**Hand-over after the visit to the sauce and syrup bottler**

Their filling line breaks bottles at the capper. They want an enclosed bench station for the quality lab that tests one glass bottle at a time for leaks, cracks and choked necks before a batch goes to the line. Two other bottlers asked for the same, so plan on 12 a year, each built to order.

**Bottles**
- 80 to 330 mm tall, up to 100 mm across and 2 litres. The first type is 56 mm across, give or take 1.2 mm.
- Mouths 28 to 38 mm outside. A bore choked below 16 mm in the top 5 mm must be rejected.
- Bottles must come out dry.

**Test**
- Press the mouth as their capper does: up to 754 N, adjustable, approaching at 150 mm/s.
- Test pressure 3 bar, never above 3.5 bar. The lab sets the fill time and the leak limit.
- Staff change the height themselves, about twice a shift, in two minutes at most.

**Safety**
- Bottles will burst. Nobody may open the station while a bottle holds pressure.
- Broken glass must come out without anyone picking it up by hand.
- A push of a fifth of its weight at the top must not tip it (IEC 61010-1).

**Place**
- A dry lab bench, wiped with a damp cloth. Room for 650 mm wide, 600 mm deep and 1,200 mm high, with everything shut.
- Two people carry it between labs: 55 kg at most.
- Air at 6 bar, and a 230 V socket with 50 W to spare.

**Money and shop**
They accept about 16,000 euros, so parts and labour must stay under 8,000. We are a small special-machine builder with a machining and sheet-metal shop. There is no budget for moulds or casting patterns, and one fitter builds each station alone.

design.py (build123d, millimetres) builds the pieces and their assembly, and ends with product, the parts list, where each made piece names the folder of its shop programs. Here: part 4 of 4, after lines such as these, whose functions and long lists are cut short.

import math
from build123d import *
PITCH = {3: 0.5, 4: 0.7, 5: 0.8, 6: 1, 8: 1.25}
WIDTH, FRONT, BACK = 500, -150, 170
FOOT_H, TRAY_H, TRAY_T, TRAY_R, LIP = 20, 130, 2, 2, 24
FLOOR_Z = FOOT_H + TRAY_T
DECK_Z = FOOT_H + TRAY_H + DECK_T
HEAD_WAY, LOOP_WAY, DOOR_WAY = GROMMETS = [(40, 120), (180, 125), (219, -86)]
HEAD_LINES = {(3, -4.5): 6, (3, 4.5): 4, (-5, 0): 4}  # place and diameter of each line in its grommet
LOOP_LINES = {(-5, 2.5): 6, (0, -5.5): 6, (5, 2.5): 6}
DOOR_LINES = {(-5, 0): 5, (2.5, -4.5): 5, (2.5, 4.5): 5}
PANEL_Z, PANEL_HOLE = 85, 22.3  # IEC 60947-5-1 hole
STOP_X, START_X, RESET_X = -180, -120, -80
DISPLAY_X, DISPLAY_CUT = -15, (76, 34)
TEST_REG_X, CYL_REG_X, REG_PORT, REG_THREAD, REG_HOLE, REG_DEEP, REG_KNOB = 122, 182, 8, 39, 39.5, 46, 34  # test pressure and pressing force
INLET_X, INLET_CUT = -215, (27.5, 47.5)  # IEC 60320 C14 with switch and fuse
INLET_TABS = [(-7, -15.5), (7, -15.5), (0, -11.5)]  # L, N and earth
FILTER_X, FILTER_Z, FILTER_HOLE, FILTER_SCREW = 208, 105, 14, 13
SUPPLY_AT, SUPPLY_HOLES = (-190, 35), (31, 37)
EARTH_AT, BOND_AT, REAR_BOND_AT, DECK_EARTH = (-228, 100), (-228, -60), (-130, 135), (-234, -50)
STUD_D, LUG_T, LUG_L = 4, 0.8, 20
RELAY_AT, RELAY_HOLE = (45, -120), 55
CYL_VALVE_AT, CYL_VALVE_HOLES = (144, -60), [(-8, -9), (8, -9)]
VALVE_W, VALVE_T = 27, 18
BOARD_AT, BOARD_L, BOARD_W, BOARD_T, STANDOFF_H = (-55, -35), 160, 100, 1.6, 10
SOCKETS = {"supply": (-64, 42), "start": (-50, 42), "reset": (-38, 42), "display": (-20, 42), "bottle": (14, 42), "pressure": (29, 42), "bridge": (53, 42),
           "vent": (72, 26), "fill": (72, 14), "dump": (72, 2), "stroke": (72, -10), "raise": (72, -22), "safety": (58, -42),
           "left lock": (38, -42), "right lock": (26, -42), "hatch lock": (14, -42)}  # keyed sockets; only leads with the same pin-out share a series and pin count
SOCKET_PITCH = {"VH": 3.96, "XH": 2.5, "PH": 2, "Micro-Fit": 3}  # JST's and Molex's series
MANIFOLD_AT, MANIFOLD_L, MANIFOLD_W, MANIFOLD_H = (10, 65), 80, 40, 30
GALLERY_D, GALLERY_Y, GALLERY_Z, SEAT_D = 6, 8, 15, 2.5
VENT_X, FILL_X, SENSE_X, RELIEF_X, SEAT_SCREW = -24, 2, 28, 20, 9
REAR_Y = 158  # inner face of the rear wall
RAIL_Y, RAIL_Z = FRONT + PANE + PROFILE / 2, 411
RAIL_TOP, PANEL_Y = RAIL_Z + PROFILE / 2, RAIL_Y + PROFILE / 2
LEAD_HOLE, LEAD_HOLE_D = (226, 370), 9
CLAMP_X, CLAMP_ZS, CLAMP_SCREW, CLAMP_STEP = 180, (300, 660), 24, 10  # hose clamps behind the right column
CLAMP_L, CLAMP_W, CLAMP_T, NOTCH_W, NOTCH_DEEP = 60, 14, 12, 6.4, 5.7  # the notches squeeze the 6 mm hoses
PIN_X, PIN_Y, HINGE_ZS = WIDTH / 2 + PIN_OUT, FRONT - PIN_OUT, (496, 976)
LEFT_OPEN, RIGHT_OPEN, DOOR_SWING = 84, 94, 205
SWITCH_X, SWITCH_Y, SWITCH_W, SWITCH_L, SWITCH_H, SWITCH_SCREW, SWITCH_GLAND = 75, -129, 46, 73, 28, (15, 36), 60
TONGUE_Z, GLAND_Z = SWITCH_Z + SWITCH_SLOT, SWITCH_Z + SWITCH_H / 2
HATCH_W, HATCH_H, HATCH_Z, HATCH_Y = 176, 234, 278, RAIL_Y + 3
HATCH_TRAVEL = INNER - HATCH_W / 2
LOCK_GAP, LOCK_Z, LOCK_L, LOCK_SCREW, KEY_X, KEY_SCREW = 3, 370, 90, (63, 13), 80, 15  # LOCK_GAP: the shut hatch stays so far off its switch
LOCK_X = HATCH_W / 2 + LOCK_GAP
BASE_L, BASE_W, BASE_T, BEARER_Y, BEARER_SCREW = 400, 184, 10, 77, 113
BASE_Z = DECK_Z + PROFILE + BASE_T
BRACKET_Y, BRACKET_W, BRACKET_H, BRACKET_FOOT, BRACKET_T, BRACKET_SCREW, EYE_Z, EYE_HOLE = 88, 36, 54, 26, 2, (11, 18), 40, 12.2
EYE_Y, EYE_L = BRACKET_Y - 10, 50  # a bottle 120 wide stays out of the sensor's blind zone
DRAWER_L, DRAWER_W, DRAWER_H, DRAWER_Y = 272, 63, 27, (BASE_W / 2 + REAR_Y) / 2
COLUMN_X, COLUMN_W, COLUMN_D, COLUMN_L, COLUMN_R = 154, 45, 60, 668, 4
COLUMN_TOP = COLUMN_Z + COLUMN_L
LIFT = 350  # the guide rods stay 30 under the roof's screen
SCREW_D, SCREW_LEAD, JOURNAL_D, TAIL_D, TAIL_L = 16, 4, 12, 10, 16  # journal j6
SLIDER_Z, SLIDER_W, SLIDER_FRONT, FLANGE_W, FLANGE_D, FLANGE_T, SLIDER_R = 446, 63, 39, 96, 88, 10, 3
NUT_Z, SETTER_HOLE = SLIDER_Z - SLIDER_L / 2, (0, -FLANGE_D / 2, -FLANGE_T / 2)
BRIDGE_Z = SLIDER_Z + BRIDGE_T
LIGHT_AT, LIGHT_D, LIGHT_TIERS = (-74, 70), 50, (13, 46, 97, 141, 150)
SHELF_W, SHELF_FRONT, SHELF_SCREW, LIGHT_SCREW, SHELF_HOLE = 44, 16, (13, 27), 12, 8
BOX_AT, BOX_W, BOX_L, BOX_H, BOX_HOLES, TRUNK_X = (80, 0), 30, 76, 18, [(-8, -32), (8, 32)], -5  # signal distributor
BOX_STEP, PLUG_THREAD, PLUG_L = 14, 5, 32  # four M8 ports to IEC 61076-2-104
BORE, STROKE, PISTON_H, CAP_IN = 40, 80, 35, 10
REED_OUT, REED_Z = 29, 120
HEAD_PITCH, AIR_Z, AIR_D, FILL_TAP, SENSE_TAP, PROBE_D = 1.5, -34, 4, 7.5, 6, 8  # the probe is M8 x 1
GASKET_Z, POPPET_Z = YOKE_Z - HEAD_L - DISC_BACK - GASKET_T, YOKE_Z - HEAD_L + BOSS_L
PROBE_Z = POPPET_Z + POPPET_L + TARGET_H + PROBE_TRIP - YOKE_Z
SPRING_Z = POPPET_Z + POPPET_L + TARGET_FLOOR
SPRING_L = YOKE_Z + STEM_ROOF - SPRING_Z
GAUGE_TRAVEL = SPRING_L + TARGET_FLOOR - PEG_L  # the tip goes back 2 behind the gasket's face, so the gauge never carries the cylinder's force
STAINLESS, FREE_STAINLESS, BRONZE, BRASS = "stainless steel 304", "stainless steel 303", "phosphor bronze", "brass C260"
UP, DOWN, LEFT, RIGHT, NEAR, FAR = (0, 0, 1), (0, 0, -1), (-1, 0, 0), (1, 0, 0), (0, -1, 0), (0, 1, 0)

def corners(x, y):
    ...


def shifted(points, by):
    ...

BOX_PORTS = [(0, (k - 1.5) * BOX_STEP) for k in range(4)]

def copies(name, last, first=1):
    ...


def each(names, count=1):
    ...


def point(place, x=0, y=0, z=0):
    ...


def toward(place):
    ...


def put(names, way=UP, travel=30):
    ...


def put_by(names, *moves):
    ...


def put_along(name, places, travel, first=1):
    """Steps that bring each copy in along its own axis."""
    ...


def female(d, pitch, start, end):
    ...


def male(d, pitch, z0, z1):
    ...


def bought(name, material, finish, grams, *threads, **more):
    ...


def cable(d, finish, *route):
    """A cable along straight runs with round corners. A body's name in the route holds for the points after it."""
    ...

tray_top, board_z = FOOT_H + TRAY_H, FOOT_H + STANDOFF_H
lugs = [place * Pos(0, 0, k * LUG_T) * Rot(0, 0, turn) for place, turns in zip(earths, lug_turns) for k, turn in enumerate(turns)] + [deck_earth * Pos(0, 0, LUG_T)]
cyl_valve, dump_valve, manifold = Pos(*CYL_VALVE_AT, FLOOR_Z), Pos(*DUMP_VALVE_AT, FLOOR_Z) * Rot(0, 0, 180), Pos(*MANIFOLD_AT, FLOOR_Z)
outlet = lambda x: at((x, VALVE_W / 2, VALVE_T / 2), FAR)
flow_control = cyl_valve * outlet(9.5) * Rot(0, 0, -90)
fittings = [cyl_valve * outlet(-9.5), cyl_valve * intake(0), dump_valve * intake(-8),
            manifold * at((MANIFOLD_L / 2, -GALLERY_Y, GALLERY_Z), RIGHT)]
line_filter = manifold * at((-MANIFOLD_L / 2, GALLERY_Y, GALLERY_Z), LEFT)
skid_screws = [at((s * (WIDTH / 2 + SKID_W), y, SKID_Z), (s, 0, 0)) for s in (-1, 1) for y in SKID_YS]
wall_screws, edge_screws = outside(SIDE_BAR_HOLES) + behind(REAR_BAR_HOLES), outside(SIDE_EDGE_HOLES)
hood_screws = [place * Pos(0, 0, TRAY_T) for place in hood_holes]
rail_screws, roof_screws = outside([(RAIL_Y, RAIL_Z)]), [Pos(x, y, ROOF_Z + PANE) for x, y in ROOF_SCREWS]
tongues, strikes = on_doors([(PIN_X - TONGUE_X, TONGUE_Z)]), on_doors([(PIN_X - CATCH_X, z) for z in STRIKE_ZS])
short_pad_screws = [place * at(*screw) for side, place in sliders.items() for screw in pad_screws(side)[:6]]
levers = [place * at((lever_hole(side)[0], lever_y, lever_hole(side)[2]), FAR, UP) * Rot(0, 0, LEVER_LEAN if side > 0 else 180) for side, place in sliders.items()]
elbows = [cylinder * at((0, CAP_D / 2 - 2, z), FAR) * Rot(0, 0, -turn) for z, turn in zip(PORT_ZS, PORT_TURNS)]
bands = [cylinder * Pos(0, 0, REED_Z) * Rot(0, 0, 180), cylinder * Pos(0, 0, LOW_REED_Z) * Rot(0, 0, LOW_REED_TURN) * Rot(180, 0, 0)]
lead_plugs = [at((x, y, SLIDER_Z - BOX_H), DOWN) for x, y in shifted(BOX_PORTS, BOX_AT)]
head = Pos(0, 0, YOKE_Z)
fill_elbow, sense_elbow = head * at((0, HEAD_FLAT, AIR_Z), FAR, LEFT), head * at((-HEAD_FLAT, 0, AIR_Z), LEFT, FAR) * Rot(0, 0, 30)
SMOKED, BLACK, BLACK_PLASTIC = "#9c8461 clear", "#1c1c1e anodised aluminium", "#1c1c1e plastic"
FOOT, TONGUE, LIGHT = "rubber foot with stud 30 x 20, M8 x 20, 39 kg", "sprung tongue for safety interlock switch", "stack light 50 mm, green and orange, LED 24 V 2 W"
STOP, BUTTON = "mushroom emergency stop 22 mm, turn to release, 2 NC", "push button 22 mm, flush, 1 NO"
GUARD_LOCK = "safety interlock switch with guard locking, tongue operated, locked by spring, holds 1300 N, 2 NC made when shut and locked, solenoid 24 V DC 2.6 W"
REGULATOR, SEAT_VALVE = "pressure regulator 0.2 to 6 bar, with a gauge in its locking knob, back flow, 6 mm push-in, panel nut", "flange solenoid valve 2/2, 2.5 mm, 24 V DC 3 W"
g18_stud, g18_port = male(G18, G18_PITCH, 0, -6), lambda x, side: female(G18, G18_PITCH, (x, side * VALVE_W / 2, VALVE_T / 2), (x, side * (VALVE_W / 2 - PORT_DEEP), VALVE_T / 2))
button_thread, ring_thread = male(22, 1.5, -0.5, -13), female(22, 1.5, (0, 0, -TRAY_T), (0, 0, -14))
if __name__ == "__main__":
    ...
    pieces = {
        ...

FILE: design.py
        "Silencer": bought("plain full-flow silencer G1/8, sintered bronze", "brass", "bronze", 7, g18_stud),
        "Line filter": bought("in-line strainer G1/8, 40 um, 6 mm push-in, 10 bar", "brass", "nickel", 35, g18_stud),
        "Relief valve": bought("relief valve G1/8, 3.5 bar", "brass", "brass", 22, g18_stud),
        "Pressure transducer": bought("pressure transducer G1/8, 0 to 4 bar, 24 V, 4 to 20 mA", "stainless steel", "stainless steel", 55, g18_stud),
        "Cylinder valve": bought("pneumatic solenoid valve 5/3, G1/8, 24 V DC, exhaust middle", "aluminium", "aluminium", 200, *[g18_port(x, 1) for x in (-9.5, 9.5)], *[g18_port(x, -1) for x in (-16, 0, 16)]),
        "Dump valve": bought("pneumatic solenoid valve 3/2, G1/8, 24 V DC, closed at rest", "aluminium", "aluminium", 106, g18_port(0, 1), *[g18_port(x, -1) for x in (-8, 8)]),
        "Fill valve": bought(SEAT_VALVE + ", closed at rest", "brass", BLACK_PLASTIC, 70),
        "Vent valve": bought(SEAT_VALVE + ", open at rest", "brass", BLACK_PLASTIC, 70),
        "Regulator": bought(REGULATOR, "PA6-GF30", BLACK_PLASTIC, 190, male(REG_THREAD, 1.5, 0, 8)),
        "Regulator dial": bought(REGULATOR, "aluminium", "white paint", 2),
        "Regulator nut": bought(REGULATOR, "PA6-GF30", "grey plastic", 5, female(REG_THREAD, 1.5, (0, 0, 0), (0, 0, 5))),
        "Filter regulator": bought("filter regulator with gauge and lockable shut-off, 8 mm push-in, 10 bar", "aluminium", "grey plastic", 260,
                                   *[female(4, PITCH[4], (x, 0, 0), (x, 0, 10)) for x in (-FILTER_SCREW, FILTER_SCREW)]),

        "Door switch": bought(GUARD_LOCK, "PA6-GF30", BLACK_PLASTIC, 180,
                              female(16, 1.5, (SWITCH_W / 2, SWITCH_GLAND - 2, SWITCH_H / 2), (SWITCH_W / 2 - 10, SWITCH_GLAND - 2, SWITCH_H / 2))),
        "Hatch switch": bought(GUARD_LOCK + ", end entry", "PA6-GF30", BLACK_PLASTIC, 190, female(16, 1.5, (LOCK_L, 0, SWITCH_H / 2), (LOCK_L - 10, 0, SWITCH_H / 2))),
        "Gland": bought("cable gland M16 x 1.5, polyamide, 4 to 8 mm", "PA6", "#dcdcd8 plastic", 7, male(16, 1.5, 0, -8)),
        "Tongue holder": bought(TONGUE, "PA6-GF30", BLACK_PLASTIC, 8),
        "Door tongue": bought(TONGUE, STAINLESS, "stainless steel", 6),
        "Hatch tongue": bought("angled tongue for safety interlock switch", STAINLESS, "stainless steel", 40),
        "Light base": bought(LIGHT, "PC", BLACK_PLASTIC, 55, *[female(4, PITCH[4], (x, 0, 0), (x, 0, 9)) for x in (-LIGHT_SCREW, LIGHT_SCREW)]),
        "Green tier": bought(LIGHT, "PC", "#0d5c34 plastic", 45),
        "Orange tier": bought(LIGHT, "PC", "#dd5a12 plastic", 42),
        "Light cap": bought(LIGHT, "PC", BLACK_PLASTIC, 8),
        "Switch band": bought("clamp band 42 mm, stainless strip 0.4 mm", STAINLESS, "stainless steel", 3, flexible=True),
        "Switch holder": bought("holder for an 8 mm cylinder switch", "PA6", BLACK_PLASTIC, 5),
        "Cylinder switch": bought("magnetic cylinder switch 8 mm, PNP, 24 V", "brass", "#c9b98a plastic", 15),
        "Distributor": bought("sensor distributor box, four M8 ports and a trunk cable, 24 V", "PA6", BLACK_PLASTIC, 60, *[female(8, 1, (x, y, 0), (x, y, PLUG_THREAD + 1)) for x, y in BOX_PORTS]),
        "Lead plug": bought("moulded cable plug M8 A, straight, 30 V, 3 A", "PA6", BLACK_PLASTIC, 6, male(8, 1, 0, -PLUG_THREAD)),
        # It hears the echo of clear glass too, and needs no reflector; the hatch lies beyond its range
        "Bottle sensor": bought("ultrasonic proximity sensor M12, range 15 to 120 mm, PNP, 24 V", "brass", "nickel", 25, male(12, 1, 0, 44)),
        "Gauge sensor": bought("inductive sensor M8, pressure-tight, PNP, 24 V", "stainless steel", "stainless steel", 10, male(8, 1, 0, 24)),
        "Sealing nut": bought("sealing nut M8 x 1, whose polyamide ring seals thread and face", "mild steel", "zinc steel", 6, female(PROBE_D, 1, (0, 0, 0), (0, 0, 8.5))),
        "Mains inlet": bought("IEC appliance inlet with switch and fuse, C14, 10 A, snap-in, 2 mm", "PA6", BLACK_PLASTIC, 25),
        "Inlet boot": bought("insulating boot for a C14 inlet", "rubber", "black rubber", 8),
        "Earth terminal": bought("insulated ring lug M4, 1.5 mm2", "copper", "tin-plated steel", 1),
        "Power supply": bought("switching power supply 230 V to 24 V, 50 W, 2.2 A, in a metal case, with terminal cover", "aluminium", "aluminium", 230, *[female(3, PITCH[3], (x, y, 0), (x, y, 2)) for x, y in corners(*SUPPLY_HOLES[::-1])]),
        "Safety relay": bought("safety relay, two inputs of two channels, 24 V DC 2 W, contacts 6 A, with screw-on foot", "PA6", "#e3c21c plastic", 170),
        "Display": bought("panel display, 16 x 2 characters, four keys, I2C, 5 V, snap-in", "ABS", BLACK_PLASTIC, 45),
        "Stop button": bought(STOP, "PA6", "red plastic", 28, button_thread),
        "Stop contacts": bought(STOP, "PA6", "grey plastic", 32, ring_thread),
        "Push button": bought(BUTTON, "PA6", "green plastic", 16, button_thread),
        "Button contacts": bought(BUTTON, "PA6", "grey plastic", 18, ring_thread),
    }

    # What moves as one
    door_body = lambda k: [f"{name}-{k}" for name in ("Door", "Door handle", "Tongue holder", "Door tongue")] + [
        copy for name, n in (("Hinge door leaf", 2), ("Leaf screw", 4), ("Door handle screw", 2), ("Tongue screw", 2), ("Strike", 2), ("Strike screw", 4)) for copy in copies(name, k * n, k * n - n + 1)]
    bodies = {
        "frame": ["Tray-1"],
        "spindle": each("Lead screw, Thrust collar, Bearing spacer, Bearing inner ring, Wheel sleeve, Key, Handwheel, Wheel washer, Lock nut, Wheel set screw, Crank handle")
        + each("Thrust balls, Thrust shaft washer", 2),
        "bridge": each("Left slider, Right slider, Lead nut, Nut carrier, Bridge, Cylinder head, Cylinder barrel, Cylinder end, Nose nut, Lamp shelf, Cable bush, Light base, Green tier, Orange tier, Light cap, Distributor")
        + each("Check valve, Cylinder tee") + each("Brake plate, Pad set screw, Carrier screw, Dowel, Bush housing, Switch band, Switch holder, Cylinder switch, Distributor screw", 2)
        + each("Rear pad screw, Bridge screw, Rod bush, Shelf screw, Lead plug", 4) + copies("Pad", 6) + copies("Pad screw", 12),
        "head": each("Piston rod, Rod nut, Coupling, Damper, Keeper, Yoke, Head body, Head set screw, O-ring, Gasket plate, Gasket, Fill elbow, Sensing elbow, Gauge sensor, Sealing nut, Gauge spring")
        + each("Keeper spacer, Keeper washer, Keeper screw, Guide rod, Rod washer, Rod screw", 2),
        "gauge": each("Stem, Target ring, Neck gauge"),
        "left clamp": ["Clamp lever-1"],
        "right clamp": ["Clamp lever-2"],
        "left door": door_body(1),
        "right door": door_body(2),
        "hatch": each("Hatch, Hatch handle, Hatch tongue") + each("Handle screw, Hatch tongue screw", 2) + each("Glide, Glide screw", 4),
        "drawer": ["Shard drawer-1"],
    }
    grommets = each("Head grommet, Loop grommet, Door grommet")
    joins = [[copy, "Tray-1", "press"] for copy in copies("Clinch nut M4", 26) + copies("Clinch nut M3", 4) + each("Clinch nut M6, Standoff", 6) + copies("Earth stud", 3)]
    joins += [["Earth stud-4", "Control panel-1", "press"], ["Earth stud-5", "Rear cover-1", "press"], ["Mains inlet-1", "Tray-1", "snap"], ["Inlet boot-1", "Mains inlet-1", "press"]]
    joins += [["Display-1", "Control panel-1", "snap"]] + [[copy, "Deck-1", "snap"] for copy in grommets] + [[f"Regulator dial-{k}", f"Regulator-{k}", "press"] for k in (1, 2)]
    joins += [["Tail bush-1", "Foot block-2", "press"], ["Bearing outer ring-1", "Bearing block-1", "press"], ["Gasket-1", "Gasket plate-1", "snap"], ["Cable bush-1", "Lamp shelf-1", "snap"]]
    joins += [["Locator-1", "Base plate-1", "rests"], ["Sill-1", "Front panel-1", "glue"], ["Drawer magnet-1", "Left wall-1", "glue"]]
    for k, slider_copy in ((1, "Left slider-1"), (2, "Right slider-1")):
        joins += [[f"Dowel-{k}", slider_copy, "press"], [f"Bush housing-{k}", "Bridge-1", "press"], [f"Rod bush-{k}", f"Bush housing-{k}", "press"], [f"Rod bush-{k + 2}", f"Bush housing-{k}", "press"],
                  [f"Switch band-{k}", "Cylinder barrel-1", "clamp"], [f"Switch band-{k}", f"Switch holder-{k}", "clamp"], [f"Switch holder-{k}", f"Cylinder switch-{k}", "press"],
                  [f"Thrust shaft washer-{k}", "Lead screw-1", "press"]]  # a push fit on j6, nipped by the lock nut

    TURNS, LOOSE = 360 * LIFT / SCREW_LEAD, 90
    unclamped, shut = {"left clamp": LOOSE, "right clamp": LOOSE}, {"left door": LEFT_OPEN, "right door": -RIGHT_OPEN}
    joints = [
        {"name": "handwheel", "type": "hinge", "on": "frame", "moves": "spindle", "at": [COLUMN_X, 0, COLUMN_TOP], "axis": list(DOWN), "range": [0, TURNS], "after": unclamped},
        {"name": "lift", "type": "slide", "on": "frame", "moves": "bridge", "at": [COLUMN_X, 0, NUT_Z], "axis": list(UP), "range": [0, LIFT]},
        # With the scale set to the bottle's height, 0.6 to 6.2 of stroke are left under a seated head, so every bottle gets the whole force. A break frees 4.7 J at most:
        # the air cushion takes 1.4, the damper 2.3 and the cylinder's bumper 1
        {"name": "stroke", "type": "slide", "on": "bridge", "moves": "head", "at": [0, 0, BRIDGE_Z], "axis": list(DOWN), "range": [0, STROKE]},
        {"name": "gauge", "type": "slide", "on": "head", "moves": "gauge", "at": [0, 0, POPPET_Z], "axis": list(UP), "range": [0, GAUGE_TRAVEL]},
        # A quarter turn frees a brake; nothing stops a lever there, and it can be screwed right out
        *[{"name": name, "type": "screw", "on": "bridge", "moves": name, "at": list(point(place)), "axis": list(FAR), "pitch": PITCH[6], "range": [0, LOOSE], "holds_by": [f"Clamp lever-{k}", f"Brake plate-{k}"]}
          for k, (name, place) in enumerate(zip(unclamped, levers), 1)],
        # Open, doors and hatch stay where the hand leaves them; shut, the ball catches keep them, and the switches lock their tongues
        {"name": "left door", "type": "hinge", "on": "frame", "moves": "left door", "at": [-PIN_X, PIN_Y, HINGE_ZS[0]], "axis": list(UP), "range": [LEFT_OPEN - DOOR_SWING, LEFT_OPEN], "holds_by": "hand"},
        {"name": "right door", "type": "hinge", "on": "frame", "moves": "right door", "at": [PIN_X, PIN_Y, HINGE_ZS[0]], "axis": list(UP), "range": [-RIGHT_OPEN, DOOR_SWING - RIGHT_OPEN], "holds_by": "hand"},
        {"name": "hatch", "type": "slide", "on": "frame", "moves": "hatch", "at": [0, RAIL_Y, HATCH_Z], "axis": list(LEFT), "range": [0, HATCH_TRAVEL], "holds_by": "hand"},
        {"name": "drawer", "type": "slide", "on": "frame", "moves": "drawer", "at": [-WIDTH / 2, DRAWER_Y, DECK_Z], "axis": list(LEFT), "range": [0, DRAWER_L], "comes_out": True},
    ]
    stops = [{"joint": joint, "at": value, "between": between.split(", ")} for joint, value, between in (
        ("lift", 0, "Nut carrier-1, Screw column-1"), ("lift", LIFT, "Nut carrier-1, Screw column-1"),
        ("stroke", 0, "Piston rod-1, Cylinder end-1"), ("stroke", STROKE, "Piston rod-1, Cylinder head-1"),
        ("gauge", 0, "Stem-1, Gasket plate-1"), ("gauge", GAUGE_TRAVEL, "Stem-1, Head body-1"),
        ("left door", LEFT_OPEN, "Door-1, Rail-1"), ("left door", LEFT_OPEN - DOOR_SWING, "Hinge door leaf-1, Hinge wall leaf-1"),
        ("right door", -RIGHT_OPEN, "Door-2, Rail-1"), ("right door", DOOR_SWING - RIGHT_OPEN, "Hinge door leaf-3, Hinge wall leaf-3"),
        ("hatch", 0, "Hatch-1, Hatch stop-1"), ("hatch", HATCH_TRAVEL, "Hatch-1, Left wall-1"), ("drawer", 0, "Shard drawer-1, Left wall-1"))]

    # Tubes and cables
    TUBE, BLUE_TUBE, GREY, LEAD, EARTH = "black rubber", "#2f6fc4 plastic", "#b9bab6 plastic", "#232325 plastic", "#9bbf2a plastic"
    port_z, relay_z, wire_z = FLOOR_Z + VALVE_T / 2, FLOOR_Z + 62, FLOOR_Z + 18
    trunk = (BOX_AT[0] + TRUNK_X, BOX_L / 2 + 8, SLIDER_Z - BOX_H / 2)
    mouth = lambda k: point(fittings[k], z=10)
    upward = lambda spot, *heights: [(*spot[:2], z) for z in heights]
    plug = lambda name, z: upward(shifted([SOCKETS[name]], BOARD_AT)[0], z, board_z + BOARD_T + 7)
    to_box = lambda k, low: upward(point(lead_plugs[k]), low, point(lead_plugs[k], z=PLUG_L)[2])
    under_bridge = lambda k, y, low: [*upward((110 - 6 * k, y), 420, low), *to_box(k, low)]
    regulator_port = lambda x, y: [(x, y, PANEL_Z), (x, FRONT - TRAY_T + REG_DEEP, PANEL_Z)]
    supply_terminal = lambda k, y: [(SUPPLY_AT[0] + 9.5 * k - 4.75, v, wire_z) for v in (y, SUPPLY_AT[1] + 47)]
    loop_ways, head_ways, door_ways = shifted(LOOP_LINES, LOOP_WAY), shifted(HEAD_LINES, HEAD_WAY), shifted(DOOR_LINES, DOOR_WAY)
    guard_terminals = shifted([(34, 6), (40, 0), (46, -6)], RELAY_AT)

    def service_loop(k, low, under):
        """Up behind the right column, over to the rear wall, down through both hose clamps and through the deck."""
        x = CLAMP_X + (k - 1) * CLAMP_STEP
        return [(x - 7, 108, low), "frame", (x - 7, 108, 720 + 10 * k), *upward((x, REAR_Y - NOTCH_DEEP / 2), 720 + 10 * k, CLAMP_ZS[0] - 25), *upward(loop_ways[k], 200, under)]

    def from_panel(x, deep, turn, name):
        """Looped past its socket, so that the control panel can be laid down in front."""
        beyond = (plug(name, 0)[0][0], 48)
        return [(x, FRONT - TRAY_T + deep, PANEL_Z), *upward((x, turn), PANEL_Z, 135), *upward(beyond, 135, PANEL_Z), *plug(name, PANEL_Z)]

    def to_relay(k, high):
        return [*upward(door_ways[k], high, 124 - 6 * k), *upward(guard_terminals[k], 124 - 6 * k, relay_z)]

    def lock_tail(k, name):
        """The solenoid's two cores leave the switch's cable where its sheath ends, at the relay, and go on to the board."""
        (x, y), z = guard_terminals[k], relay_z + 6 + 4 * k
        return [(x, y, relay_z + 1), (x, -96, z), (20, -96, z), *plug(name, z)]

    left_gland, right_gland = [(x + SWITCH_W / 2 + 7, SWITCH_Y + SWITCH_GLAND - 2, GLAND_Z) for x in (-SWITCH_X, SWITCH_X)]
    y_ports = [point(dump_valve * outlet(0), x, 0, 21) for x in (-6.2, 6.2)]
    high_reed, low_reed = [point(place, REED_OUT, 0, -52) for place in bands]

    tubes = [
        cable(6, BLUE_TUBE, (FILTER_X, BACK - 4, FILTER_Z), *upward((FILTER_X, 130), FILTER_Z, port_z), mouth(2)),
        # the regulators' four tubes lie in loops, so that the control panel can be drawn forward
        cable(6, BLUE_TUBE, y_ports[0], *upward((y_ports[0][0], -14), port_z, 131), (y_ports[0][0], 60, 131), *regulator_port(CYL_REG_X + REG_PORT, 60)),
        cable(6, BLUE_TUBE, y_ports[1], *upward((y_ports[1][0], -14), port_z, 76), (TEST_REG_X, 50, 76), *regulator_port(TEST_REG_X + REG_PORT, -60)),
        cable(6, BLUE_TUBE, mouth(1), (CYL_VALVE_AT[0], -120, port_z), (156, -120, 135), (CYL_REG_X - REG_PORT, -35, 135), *regulator_port(CYL_REG_X - REG_PORT, -35)),
        cable(6, BLUE_TUBE, mouth(3), (100, *mouth(3)[1:]), (100, 110, mouth(3)[2]), *regulator_port(TEST_REG_X - REG_PORT, 110)),
        cable(6, TUBE, "bridge", point(elbows[1], 10, 0, 14), point(elbows[1], 40, 0, 14), (163, 60, 455), *service_loop(0, 455, 115), *upward((mouth(0)[0], -3), 115, port_z), mouth(0)),
        cable(6, TUBE, "bridge", point(elbows[0], 10, 0, 14), point(elbows[0], 33, 0, 14), (108, 62, 526), (173, 62, 500), *service_loop(1, 500, 124), *upward(point(flow_control, z=14), 124, port_z + 10)),
        cable(4, TUBE, "bridge", point(elbows[1], z=24), point(elbows[1], z=65), point(elbows[0], z=65), point(elbows[0], z=35)),
        cable(6, TUBE, "head", point(fill_elbow, 10, 0, 14), point(fill_elbow, 60, 0, 14), (-90, 138, 345), "frame", (-222, 138, 345), (-222, 123, 232), (-136, 123, 238), (-47, 123, 274),
              *upward(head_ways[0], 248, 110), *upward(point(line_filter, z=72), 104, FLOOR_Z + GALLERY_Z), point(line_filter, z=36)),
        cable(4, TUBE, "head", point(sense_elbow, 9, 0, 12), point(sense_elbow, 50, 0, 12), (-85, 148, 335), "frame", (-214, 148, 335), (-214, 132, 240), (-136, 132, 244), (-47, 132, 284),
              *upward(head_ways[1], 252, 100), *upward((MANIFOLD_AT[0] + SENSE_X, head_ways[1][1]), 75, FLOOR_Z + GALLERY_Z), point(manifold, SENSE_X, MANIFOLD_W / 2 + 8, GALLERY_Z)),
    ]
    bridge_leads = [
        cable(3, LEAD, "bridge", low_reed, (*low_reed[:2], 592), *upward((low_reed[0], 54), 592, 420), *under_bridge(0, 54, 364)),
        cable(3, LEAD, "bridge", high_reed, (*high_reed[:2], 495), *upward((high_reed[0], 62), 470, 420), *under_bridge(1, 62, 371)),
        cable(4, LEAD, "bridge", *upward(LIGHT_AT, SLIDER_Z + 4, 420), *under_bridge(2, LIGHT_AT[1], 378)),
        cable(3, LEAD, "head", point(head, 36, 0, PROBE_Z), point(head, 70, 0, PROBE_Z), (104, 20, 312), "bridge", (104, 85, 312), (BOX_AT[0], 85, 345), *to_box(3, 355)),
        cable(6, LEAD, "bridge", trunk, (trunk[0], 108, trunk[2]), *service_loop(2, trunk[2], 66), (120, 40, 66), *plug("bridge", 66)),
    ]
    stop_leads = [
        cable(5, GREY, left_gland, (-12, *left_gland[1:]), (45, left_gland[1], 416), *to_relay(0, 416)),
        cable(5, GREY, right_gland, (132, *right_gland[1:]), (160, -97, 430), *to_relay(1, 430)),
        cable(5, GREY, *[(x, PANEL_Y - SWITCH_H / 2, LOCK_Z) for x in (LOCK_X + LOCK_L + 7, LEAD_HOLE[0])], (LEAD_HOLE[0], door_ways[2][1], LOCK_Z), *to_relay(2, 250)),
        *[cable(3, GREY, *lock_tail(k, name)) for k, name in enumerate(("left lock", "right lock", "hatch lock"))],
        cable(5, GREY, *[(STOP_X, y, PANEL_Z) for y in (FRONT - TRAY_T + 47, -20)], (-145, -20, 120), (-145, RELAY_AT[1] - 5, 120), *upward((RELAY_AT[0] - 44, RELAY_AT[1] - 5), 120, relay_z)),
        cable(5, GREY, *upward((RELAY_AT[0] - 36, RELAY_AT[1] + 5), relay_z, 106), *plug("safety", 106)),
    ]
    inlet_tab = lambda k: [(INLET_X + INLET_TABS[k][0], y, PANEL_Z + INLET_TABS[k][1]) for y in (BACK - 31, 122)]
    from_lug = lambda k, run: [point(lugs[k], LUG_L - 1 + x, 0, 2.2) for x in (0, run)]
    base_leads = [
        cable(2.5, "brown plastic", *inlet_tab(0), *supply_terminal(0, 100)),
        cable(2.5, "blue plastic", *inlet_tab(1), *supply_terminal(1, 100)),
        cable(2.5, EARTH, *inlet_tab(2), (-238, *inlet_tab(2)[1][1:]), *from_lug(0, 15)[::-1]),
        cable(2.5, EARTH, *from_lug(1, 11), *supply_terminal(2, 104)),
        cable(2.5, EARTH, *from_lug(7, 20), (-200, -30, 115), (BOND_AT[0], -26, 70), *from_lug(2, 15)[::-1]),
        cable(2.5, EARTH, *from_lug(5, 26), (-105, -100, 40), (-170, -100, FLOOR_Z + 3), *from_lug(3, 39)[::-1]),
        cable(2.5, EARTH, *from_lug(6, 26), (-45, 130, 50), (-60, 100, FLOOR_Z + 3), *from_lug(4, 16)[::-1]),
        cable(2.5, "blue plastic", *supply_terminal(3, 106)[::-1], (-116.5, 106, 66), *[(x + SOCKET_PITCH["VH"] / 2, y, z) for x, y, z in plug("supply", 66)]),
        cable(2.5, "red plastic", *supply_terminal(4, 98)[::-1], (-124, 98, 60), *[(x - SOCKET_PITCH["VH"] / 2, y, z) for x, y, z in plug("supply", 60)]),
        cable(4, GREY, *from_panel(START_X, 47, -75, "start")),
        cable(4, GREY, *from_panel(RESET_X, 47, -75, "reset")),
        cable(4, GREY, *from_panel(DISPLAY_X, 16, -104, "display")),
        cable(4, LEAD, *[(0, y, BASE_Z + EYE_Z) for y in (EYE_Y + EYE_L, 146)], (head_ways[2][0], 146, BASE_Z + EYE_Z), *upward(head_ways[2], 198, 126), *plug("bottle", 126)),
        cable(4, LEAD, *upward(point(manifold, SENSE_X, GALLERY_Y), FLOOR_Z + MANIFOLD_H + 46, 118), *plug("pressure", 118)),
        cable(4, LEAD, *[point(manifold, VENT_X, -y, 58) for y in (12, 30)], *plug("vent", 80)),
        cable(4, LEAD, *[point(manifold, FILL_X, -y, 58) for y in (12, 30)], (34, 5, 80), *plug("fill", 80)),
        cable(4, LEAD, *[point(dump_valve, x, VALVE_W / 2 + 14, VALVE_T / 2) for x in (62, 88)], (50, -15, 60), *plug("dump", 60)),
        cable(4, LEAD, point(cyl_valve, 80, VALVE_W / 2 + 14, VALVE_T / 2), *upward(point(cyl_valve, 101, VALVE_W / 2 + 14), port_z, 70), (150, -52, 70), *plug("stroke", 70)),
        cable(4, LEAD, point(cyl_valve, -80, VALVE_W / 2 + 14, VALVE_T / 2), *upward(point(cyl_valve, -101, VALVE_W / 2 + 14), port_z, 61), *plug("raise", 61)),
    ]

    # Order of assembly
    door_steps = lambda k, inward: [
        put(f"Door-{k}"), put(copies("Hinge door leaf", 2 * k, 2 * k - 1) + copies("Hinge wall leaf", 2 * k, 2 * k - 1), -inward), put(copies("Leaf screw", 4 * k, 4 * k - 3), inward),
        put(f"Door handle-{k}", -inward), put(copies("Door handle screw", 2 * k, 2 * k - 1), inward),
        put([f"Tongue holder-{k}", f"Door tongue-{k}"], inward), put(copies("Tongue screw", 2 * k, 2 * k - 1), inward),
        put(copies("Strike", 2 * k, 2 * k - 1), inward), put(copies("Strike screw", 4 * k, 4 * k - 3), inward)]
    order = [
        put("Tray-1"),
        *[put_by(copies("Clinch nut M4", 8)[k::2], (0, 0, -15), (0, y, 0), (0, 0, 40)) for k, y in enumerate((30, -30))],
        put(copies("Clinch nut M4", 10, 9) + copies("Clinch nut M3", 4) + copies("Standoff", 6) + copies("Earth stud", 3), DOWN, 15),
        *[put_by(copies("Clinch nut M4", last, last - 5), (0, 3.5 * s, 0), (0, 0, -2), (0, 55 * s, 0), (0, 0, 140)) for last, s in ((16, 1), (22, -1))],
        *[put_by(copies("Clinch nut M6", last, last - 2), (15 * s, 0, 0), (0, 0, 140)) for last, s in ((3, 1), (6, -1))],
        *[put_by(copies("Clinch nut M4", last, last - 1), (15 * s, 0, 0), (0, 0, 140)) for last, s in ((24, 1), (26, -1))],
        put("Vent hood-1", LEFT), put("Vent hood-2", RIGHT), *put_along("Hood screw", hood_screws, 15),
        put("Skid-1", LEFT), put("Skid-2", RIGHT), *put_along("Skid screw", skid_screws, 35), put(each("Foot, Foot stud", 4), DOWN),
        put("Earth terminal-1, Earth terminal-3, Earth terminal-5", UP, 15), put("Earth terminal-2, Earth terminal-4", UP, 15), put(copies("Earth washer", 3), UP, 15), put(copies("Earth nut", 3), UP, 15),
        put("Filter regulator-1", FAR), put_by(copies("Filter screw", 2), (0, -40, 0), (0, 0, 60)),
        put("Mains inlet-1", FAR, 40), put_by("Inlet boot-1", (0, -30, 0), (0, 0, 100)), put("Power supply-1", UP, 140), put(copies("Supply screw", 4), DOWN, 10),
        put_by("Safety relay-1", (0, 0, 5), (0, 20, 0), (0, 0, 140)), put(copies("Relay screw", 2), UP, 140),
        {"group": "cylinder valve", "steps": [put("Cylinder valve-1"), put("Flow control-1", FAR, 15), *put_along("Tube fitting", fittings[:2], 15), put("Throttle silencer-1, Silencer-3", NEAR, 15)]},
        {"group": "dump valve", "steps": [put("Dump valve-1"), put("Tube fitting-3, Silencer-1", FAR, 15), put("Y fitting-1", NEAR, 15)]},
        put("@cylinder valve", UP, 140), put("@dump valve", UP, 140), put(copies("Valve screw", 4)),
        {"group": "manifold", "steps": [put("Manifold-1"), put("Tube fitting-4", RIGHT, 15), put("Line filter-1", LEFT, 15), put("Relief valve-1", NEAR, 15), put("Sensing fitting-1", FAR, 15),
                                        put("Pressure transducer-1"), put("Fill valve-1, Vent valve-1"), put(copies("Seat valve screw", 4), UP, 50)]},
        put("@manifold", UP, 140), put(copies("Manifold screw", 2), DOWN, 10), put("Silencer-2", DOWN, 8),
        put("Controller board-1", UP, 130), put(copies("Board screw", 6), UP, 15),
        {"group": "control panel", "steps": [
            put("Control panel-1"), put(each("Display, Stop button") + copies("Push button", 2) + ["Earth stud-4"], NEAR, 40), put(["Stop contacts-1"] + copies("Button contacts", 2), FAR),
            put(each("Regulator, Regulator dial", 2), FAR, 45), put(copies("Regulator nut", 2), NEAR, 40), put("Earth terminal-6", FAR, 15), put("Earth washer-4", FAR, 15), put("Earth nut-4", FAR, 15)]},
        put("@control panel", NEAR, 70), put(copies("Control panel screw", 6), NEAR, 15),
        {"group": "rear cover", "steps": [put("Rear cover-1"), put("Earth stud-5", FAR, 15), put("Earth terminal-7", NEAR, 15), put("Earth washer-5", NEAR, 15), put("Earth nut-5", NEAR, 15)]},
        put("@rear cover", FAR), put(copies("Rear cover screw", 6), FAR, 15),
        {"group": "deck", "steps": [put("Deck-1"), put("Earth washer-6", DOWN), put("Earth terminal-8", DOWN), put("Earth screw-1", DOWN)]},
        put("@deck"), put(copies("Deck screw", 8)), put(grommets), put(copies("Wall bar", 3)), put(copies("Bar screw", 6)), put("Hatch stop-1"), put(copies("Hatch stop screw", 2)),

        {"group": "test head", "steps": [
            put("Head body-1"), put("Gauge spring-1", DOWN, 45), put("Target ring-1", DOWN, 45), put("Stem-1", DOWN, 45), put("O-ring-1", DOWN), put("Gasket plate-1", DOWN, 45), put("Gasket-1", DOWN), put("Neck gauge-1", DOWN, 15),
            put("Fill elbow-1", FAR, 15), put("Sensing elbow-1", LEFT, 15), put("Gauge sensor-1", RIGHT), put("Sealing nut-1", RIGHT)]},
        {"group": "yoke", "steps": [put("Yoke-1"), put(copies("Guide rod", 2)), put(copies("Rod washer", 2), DOWN), put(copies("Rod screw", 2), DOWN),
                                    put("Coupling-1"), put("Damper-1"), put(copies("Keeper spacer", 2)), put("Keeper-1"), put(copies("Keeper washer", 2)), put(copies("Keeper screw", 2))]},
        {"group": "left slider", "steps": [put("Left slider-1"), put("Dowel-1"), *[put(pad_copy, UP, 90) for pad_copy in copies("Pad", 3) + ["Brake plate-1"]], *put_along("Pad screw", short_pad_screws[:6], 15),
                                           put(copies("Rear pad screw", 2), FAR, 15), put("Pad set screw-1", NEAR, 15), put("Clamp lever-1", FAR)]},
        {"group": "right slider", "steps": [put("Right slider-1"), put("Dowel-2"), *[put(pad_copy, UP, 90) for pad_copy in copies("Pad", 6, 4) + ["Brake plate-2"]], *put_along("Pad screw", short_pad_screws[6:], 15, 7),
                                            put(copies("Rear pad screw", 4, 3), FAR, 15), put("Pad set screw-2", NEAR, 15)]},
        {"group": "stack light", "steps": [put(each("Light base, Green tier, Orange tier, Light cap")), put("Lamp shelf-1", DOWN), put("Cable bush-1", DOWN), put(copies("Shelf screw", 2), DOWN)]},
        {"group": "bridge", "steps": [
            put("Bridge-1"), put(copies("Bush housing", 2), UP, 65), put(copies("Rod bush", 2)), put(copies("Rod bush", 4, 3), DOWN),
            put(each("Cylinder head, Cylinder barrel, Cylinder end, Piston rod"), UP, 80), put("Nose nut-1", DOWN, 65), put("Rod nut-1", DOWN), put("Check valve-1, Cylinder tee-1", FAR, 15),
            {"put": copies("Switch band", 2), "in_place": "opened"}, put("Switch holder-1", LEFT), put("Switch holder-2", FAR), put("Cylinder switch-1", DOWN, 35), put("Cylinder switch-2", UP, 35),
            put("@stack light", FAR, 40), put(copies("Shelf screw", 4, 3), DOWN), put("Distributor-1", DOWN), put(copies("Distributor screw", 2), DOWN), put(copies("Lead plug", 4), DOWN, 15),
            put("@left slider", DOWN), put("@right slider", DOWN), put(copies("Bridge screw", 4)),
            put("@yoke", DOWN, 290), put("@test head", DOWN), put("Head set screw-1", NEAR)]},
        # The columns stand on their pilots while the bridge is lowered over them; it turns them into line, and only then are their screws tightened
        {"group": "columns", "steps": [
            put("Base plate-1"), put("Bottle plate-1"), put(copies("Bottle plate screw", 4)), put("Locator-1"),
            put("Sensor bracket-1"), put(copies("Bracket screw", 2)), put("Bottle sensor-1", FAR, 60), put("Sensor nut-1", NEAR, 15), put("Sensor nut-2", FAR, 50),
            put(copies("Foot block", 2)), put("Tail bush-1"), put("Guide column-1, Screw column-1"), put("@bridge", UP, 620), put(copies("Column screw", 8), DOWN, 55)]},
        {"group": "bearers", "steps": [put("End plate-1"), put(copies("Bearer", 2), RIGHT), put(copies("End plate screw", 2), LEFT, 20), put("Slot cover-1", RIGHT, BASE_L + 10),
                                       put("End plate-2", RIGHT), put(copies("End plate screw", 4, 3), RIGHT, 20)]},
        put("@bearers"), put("@columns"), put(copies("Bearer screw", 4), UP, 50),

        {"group": "spindle", "steps": [
            put("Lead screw-1"), put("Thrust collar-1", UP, 100), put("Thrust shaft washer-1, Thrust balls-1, Thrust housing washer-1", UP, 100), put("Bearing block-1", UP, 100),
            put("Thrust housing washer-2, Thrust balls-2, Thrust shaft washer-2", UP, 70), put("Bearing spacer-1", UP, 70), put("Bearing outer ring-1, Bearing inner ring-1", UP, 70), put("Wheel sleeve-1", UP, 60), put("Lead nut-1", DOWN, 230)]},
        put("@spindle", UP, 700), put("Nut carrier-1", FAR, 40), put(copies("Carrier screw", 2), FAR), put("Clamp lever-2", FAR),
        put("Cap block-1"), put(copies("Block screw", 8), UP, 40), put("Key-1", FAR, 10), put("Handwheel-1", UP, 40), put("Wheel washer-1"), put("Lock nut-1"), put("Wheel set screw-1", FAR, 15), put("Crank handle-1"),

        {"group": "hatch", "steps": [put("Hatch-1"), put(copies("Glide", 4), NEAR), put(copies("Glide screw", 4), NEAR), put("Hatch handle-1, Hatch tongue-1", NEAR),
                                     put(each("Handle screw, Hatch tongue screw", 2), NEAR, 45)]},
        put("@hatch", UP, 250),
        {"group": "front", "steps": [
            put("Rail-1"), put("Slot nut-2, Slot nut-4", LEFT, 260), put("Slot nut-1", LEFT, 80), put("Slot nut-3, Slot nut-5", RIGHT, 150), put("Front panel-1", FAR), put(copies("Panel screw", 3), FAR), put("Sill-1", FAR),
            put("Switch plate-1"), put(copies("Switch plate screw", 2)), put(copies("Door switch", 2)), put(copies("Switch screw", 4), UP, 40), put(copies("Gland", 2), RIGHT, 15),
            put(copies("Ball catch", 2)), put(copies("Catch screw", 4))]},
        put("@front", UP, 300), put("Hatch switch-1", RIGHT, 40), put(copies("Switch screw", 6, 5), NEAR, 40), put("Gland-3", RIGHT, 15),
        {"group": "rear wall", "steps": [put("Rear wall-1"), put(copies("Hose clamp", 2), NEAR), put(copies("Hose clamp screw", 4), FAR)]},
        {"group": "left wall", "steps": [put("Left wall-1"), put("Drawer magnet-1", LEFT, 15)]},
        put("@rear wall", FAR), put("@left wall", LEFT), put("Side wall-1", RIGHT),
        *put_along("Wall screw", wall_screws, 25), *put_along("Rail washer", rail_screws, 10), *put_along("Rail screw", rail_screws, 30),
        {"group": "roof", "steps": [put("Roof-1"), put("Roof screen-1", DOWN), put(copies("Screen screw", 4), DOWN), put("Catch plate-1", DOWN), put(copies("Catch plate screw", 2), DOWN), put(copies("Ball catch", 4, 3), DOWN), put(copies("Catch screw", 8, 5), DOWN)]},
        put("@roof"), *put_along("Pane screw", edge_screws + roof_screws, 25),
        *[{"group": name, "steps": door_steps(k, Vector(toward(tongues[k - 1])))} for k, name in enumerate(shut, 1)],
        put("@left door", LEFT), put("@right door", RIGHT), *[put_by(copies("Hinge screw", 8)[k:k + 4], (x, 0, 0), (0, -300, 0)) for k, x in ((0, 100), (4, -100))],
        put("Shard drawer-1", LEFT, DRAWER_L + 10),
    ]

    product = {
        "name": "Bottle leak and breakage test station",
        "yearly": 12,
        "pieces": pieces,
        "bodies": bodies,
        "joins": joins,
        "joints": joints,
        "stops": stops,
        "couples": [{"follows": "lift", "drive": "handwheel", "ratio": SCREW_LEAD / 360, "between": ["Lead nut-1", "Lead screw-1"]}],
        "drives": [{"joint": "stroke", "by": ["Cylinder barrel-1", "Piston rod-1"], "rated": 754, "peak": 754, "speed": 150}],  # 40 mm bore at 6 bar, before the seals' friction; it pulls 633 N
        "tools": [{"on": "Gasket-1", "at": [0, 0, GASKET_Z], "payload_kg": 0.5}],
        "springs": [{"copy": "Gauge spring-1", "from": ["gauge", [0, 0, SPRING_Z]], "to": ["head", [0, 0, SPRING_Z + SPRING_L]]}],
        # Rails: 230 V 0.4 A from the switched inlet, fused at T 2 A, to the power supply (L, N, and earth by the tray's first stud; deck and control panel
        #   each have an earth wire to its second, the rear cover to its third); 24 V 2.2 A from it to the board, fused at 1.5 A;
        #   5 V 0.5 A from the board's converter; 24 V safe, 0.7 A, back from the safety relay's two contacts in series, which feeds the valves' five coils and nothing else.
        # Outputs, each a 2 A low-side MOSFET on the board: cylinder valve down ("stroke") and up ("raise"), dump valve ("dump"), fill valve ("fill"), vent valve ("vent"),
        #   0.13 A each, by their two-core leads; green and orange tier, 0.04 A each, by the trunk cable ("bridge") and the distributor; the solenoids that
        #   unlock both doors ("left lock", "right lock") and the hatch ("hatch lock"), 0.11 A each from the plain 24 V, by two cores of each switch's cable.
        # Inputs at 24 V: both cylinder switches and the gauge sensor by the distributor and the trunk cable; bottle sensor ("bottle"); start and reset buttons; the safe rail.
        #   The transducer's 4 to 20 mA loop ("pressure") goes to the 16-bit converter, and the display with its keys hangs on I2C ("display").
        # Plugs: supply JST VH 2; valves XH 2; bottle sensor XH 3; safety relay XH 4; trunk cable XH 7; buttons PH 2; transducer, with its screen, PH 3; display PH 4;
        #   locks Micro-Fit 2. So no valve can be plugged past the safety relay, no lock on a valve's output, and the 5 V display not on 24 V.
        # Air: each regulator's gauge shows its setting, and what is left after a dump. The head presses with 126 N a bar, 754 N at the knob's end.
        #   Both speeds are set on the lower chamber: the exhaust throttle meters the descent, and the flow control the rise. The top chamber exhausts through a plain silencer.
        #   A bottle is filled only when the lower cylinder switch shows the head within 8 of its end; a head that stalls higher goes up again.
        # Stop circuit, two channels in grey cables, six-core to the switches: the stop button and both door switches lie in series at the safety relay's first input, which only
        #   the reset button brings back; the hatch's switch lies at its second, which comes back when the hatch is shut and locked. When the relay drops ("safety"), the cylinder
        #   valve springs to its exhaust middle and empties the top chamber, so no force is left on the bottle; the dump valve lets the supply out through a plain silencer, and the
        #   vent valve the bottle's air under the tray. With its pilot air gone, the check valve on the lower port shuts and keeps the head from falling; for service, its button
        #   empties that chamber.
        # Guard locking (ISO 14119): springs lock all three tongues. The controller frees the hatch after a test, and the doors on a key of the display, but only when the transducer
        #   reads under 0.1 bar, and the vent has been open and the down coil off for 3 s. Freeing a tongue opens its contacts, so the relay has dropped before a guard moves.
        #   The largest burst, 3 litres at the relief valve's 3.5 bar, pulls at a door's tongue with about 900 N.
        "cables": tubes + bridge_leads + stop_leads + base_leads,
        "order": order,
        "show": [
            {"move": unclamped, "seconds": 0.4},
            {"move": {"handwheel": 0.55 * TURNS}, "seconds": 1.8, "steady": True},
            {"move": {name: 0 for name in unclamped} | shut, "seconds": 1.2},
            {"move": {"hatch": HATCH_TRAVEL, "drawer": DRAWER_L / 2}, "seconds": 0.6},
            {"move": {"hatch": 0, "drawer": 0}, "seconds": 0.6},
            {"move": {"stroke": STROKE}, "seconds": 0.7},
            {"move": {"gauge": GAUGE_TRAVEL}, "seconds": 0.3},
            {"light": True, "seconds": 0.5},
            {"move": {"stroke": 0, "gauge": 0}, "seconds": 0.7},
        ],
        "carries": [{"on": ["Locator-1"], "newtons": 754}],
        "spec": {
            "grams": 45000,
            "volts": 230,
            "watts": 50,
            "work": [{"drive": "handwheel", "by": "hand", "out": "lift", "travel": LIFT, "newtons": 70}],
            "flows": [{"of": "air", "bar": 3, "in": list(point(fill_elbow, 15, 0, 14)), "out": [5, 0, GASKET_Z + 1], "bore": SEAT_D}],
            "loads": [{"in": "Head body-1", "bar": 3.5}, {"in": "Manifold-1", "bar": 3.5}],  # the relief valve's setting
        },
    }
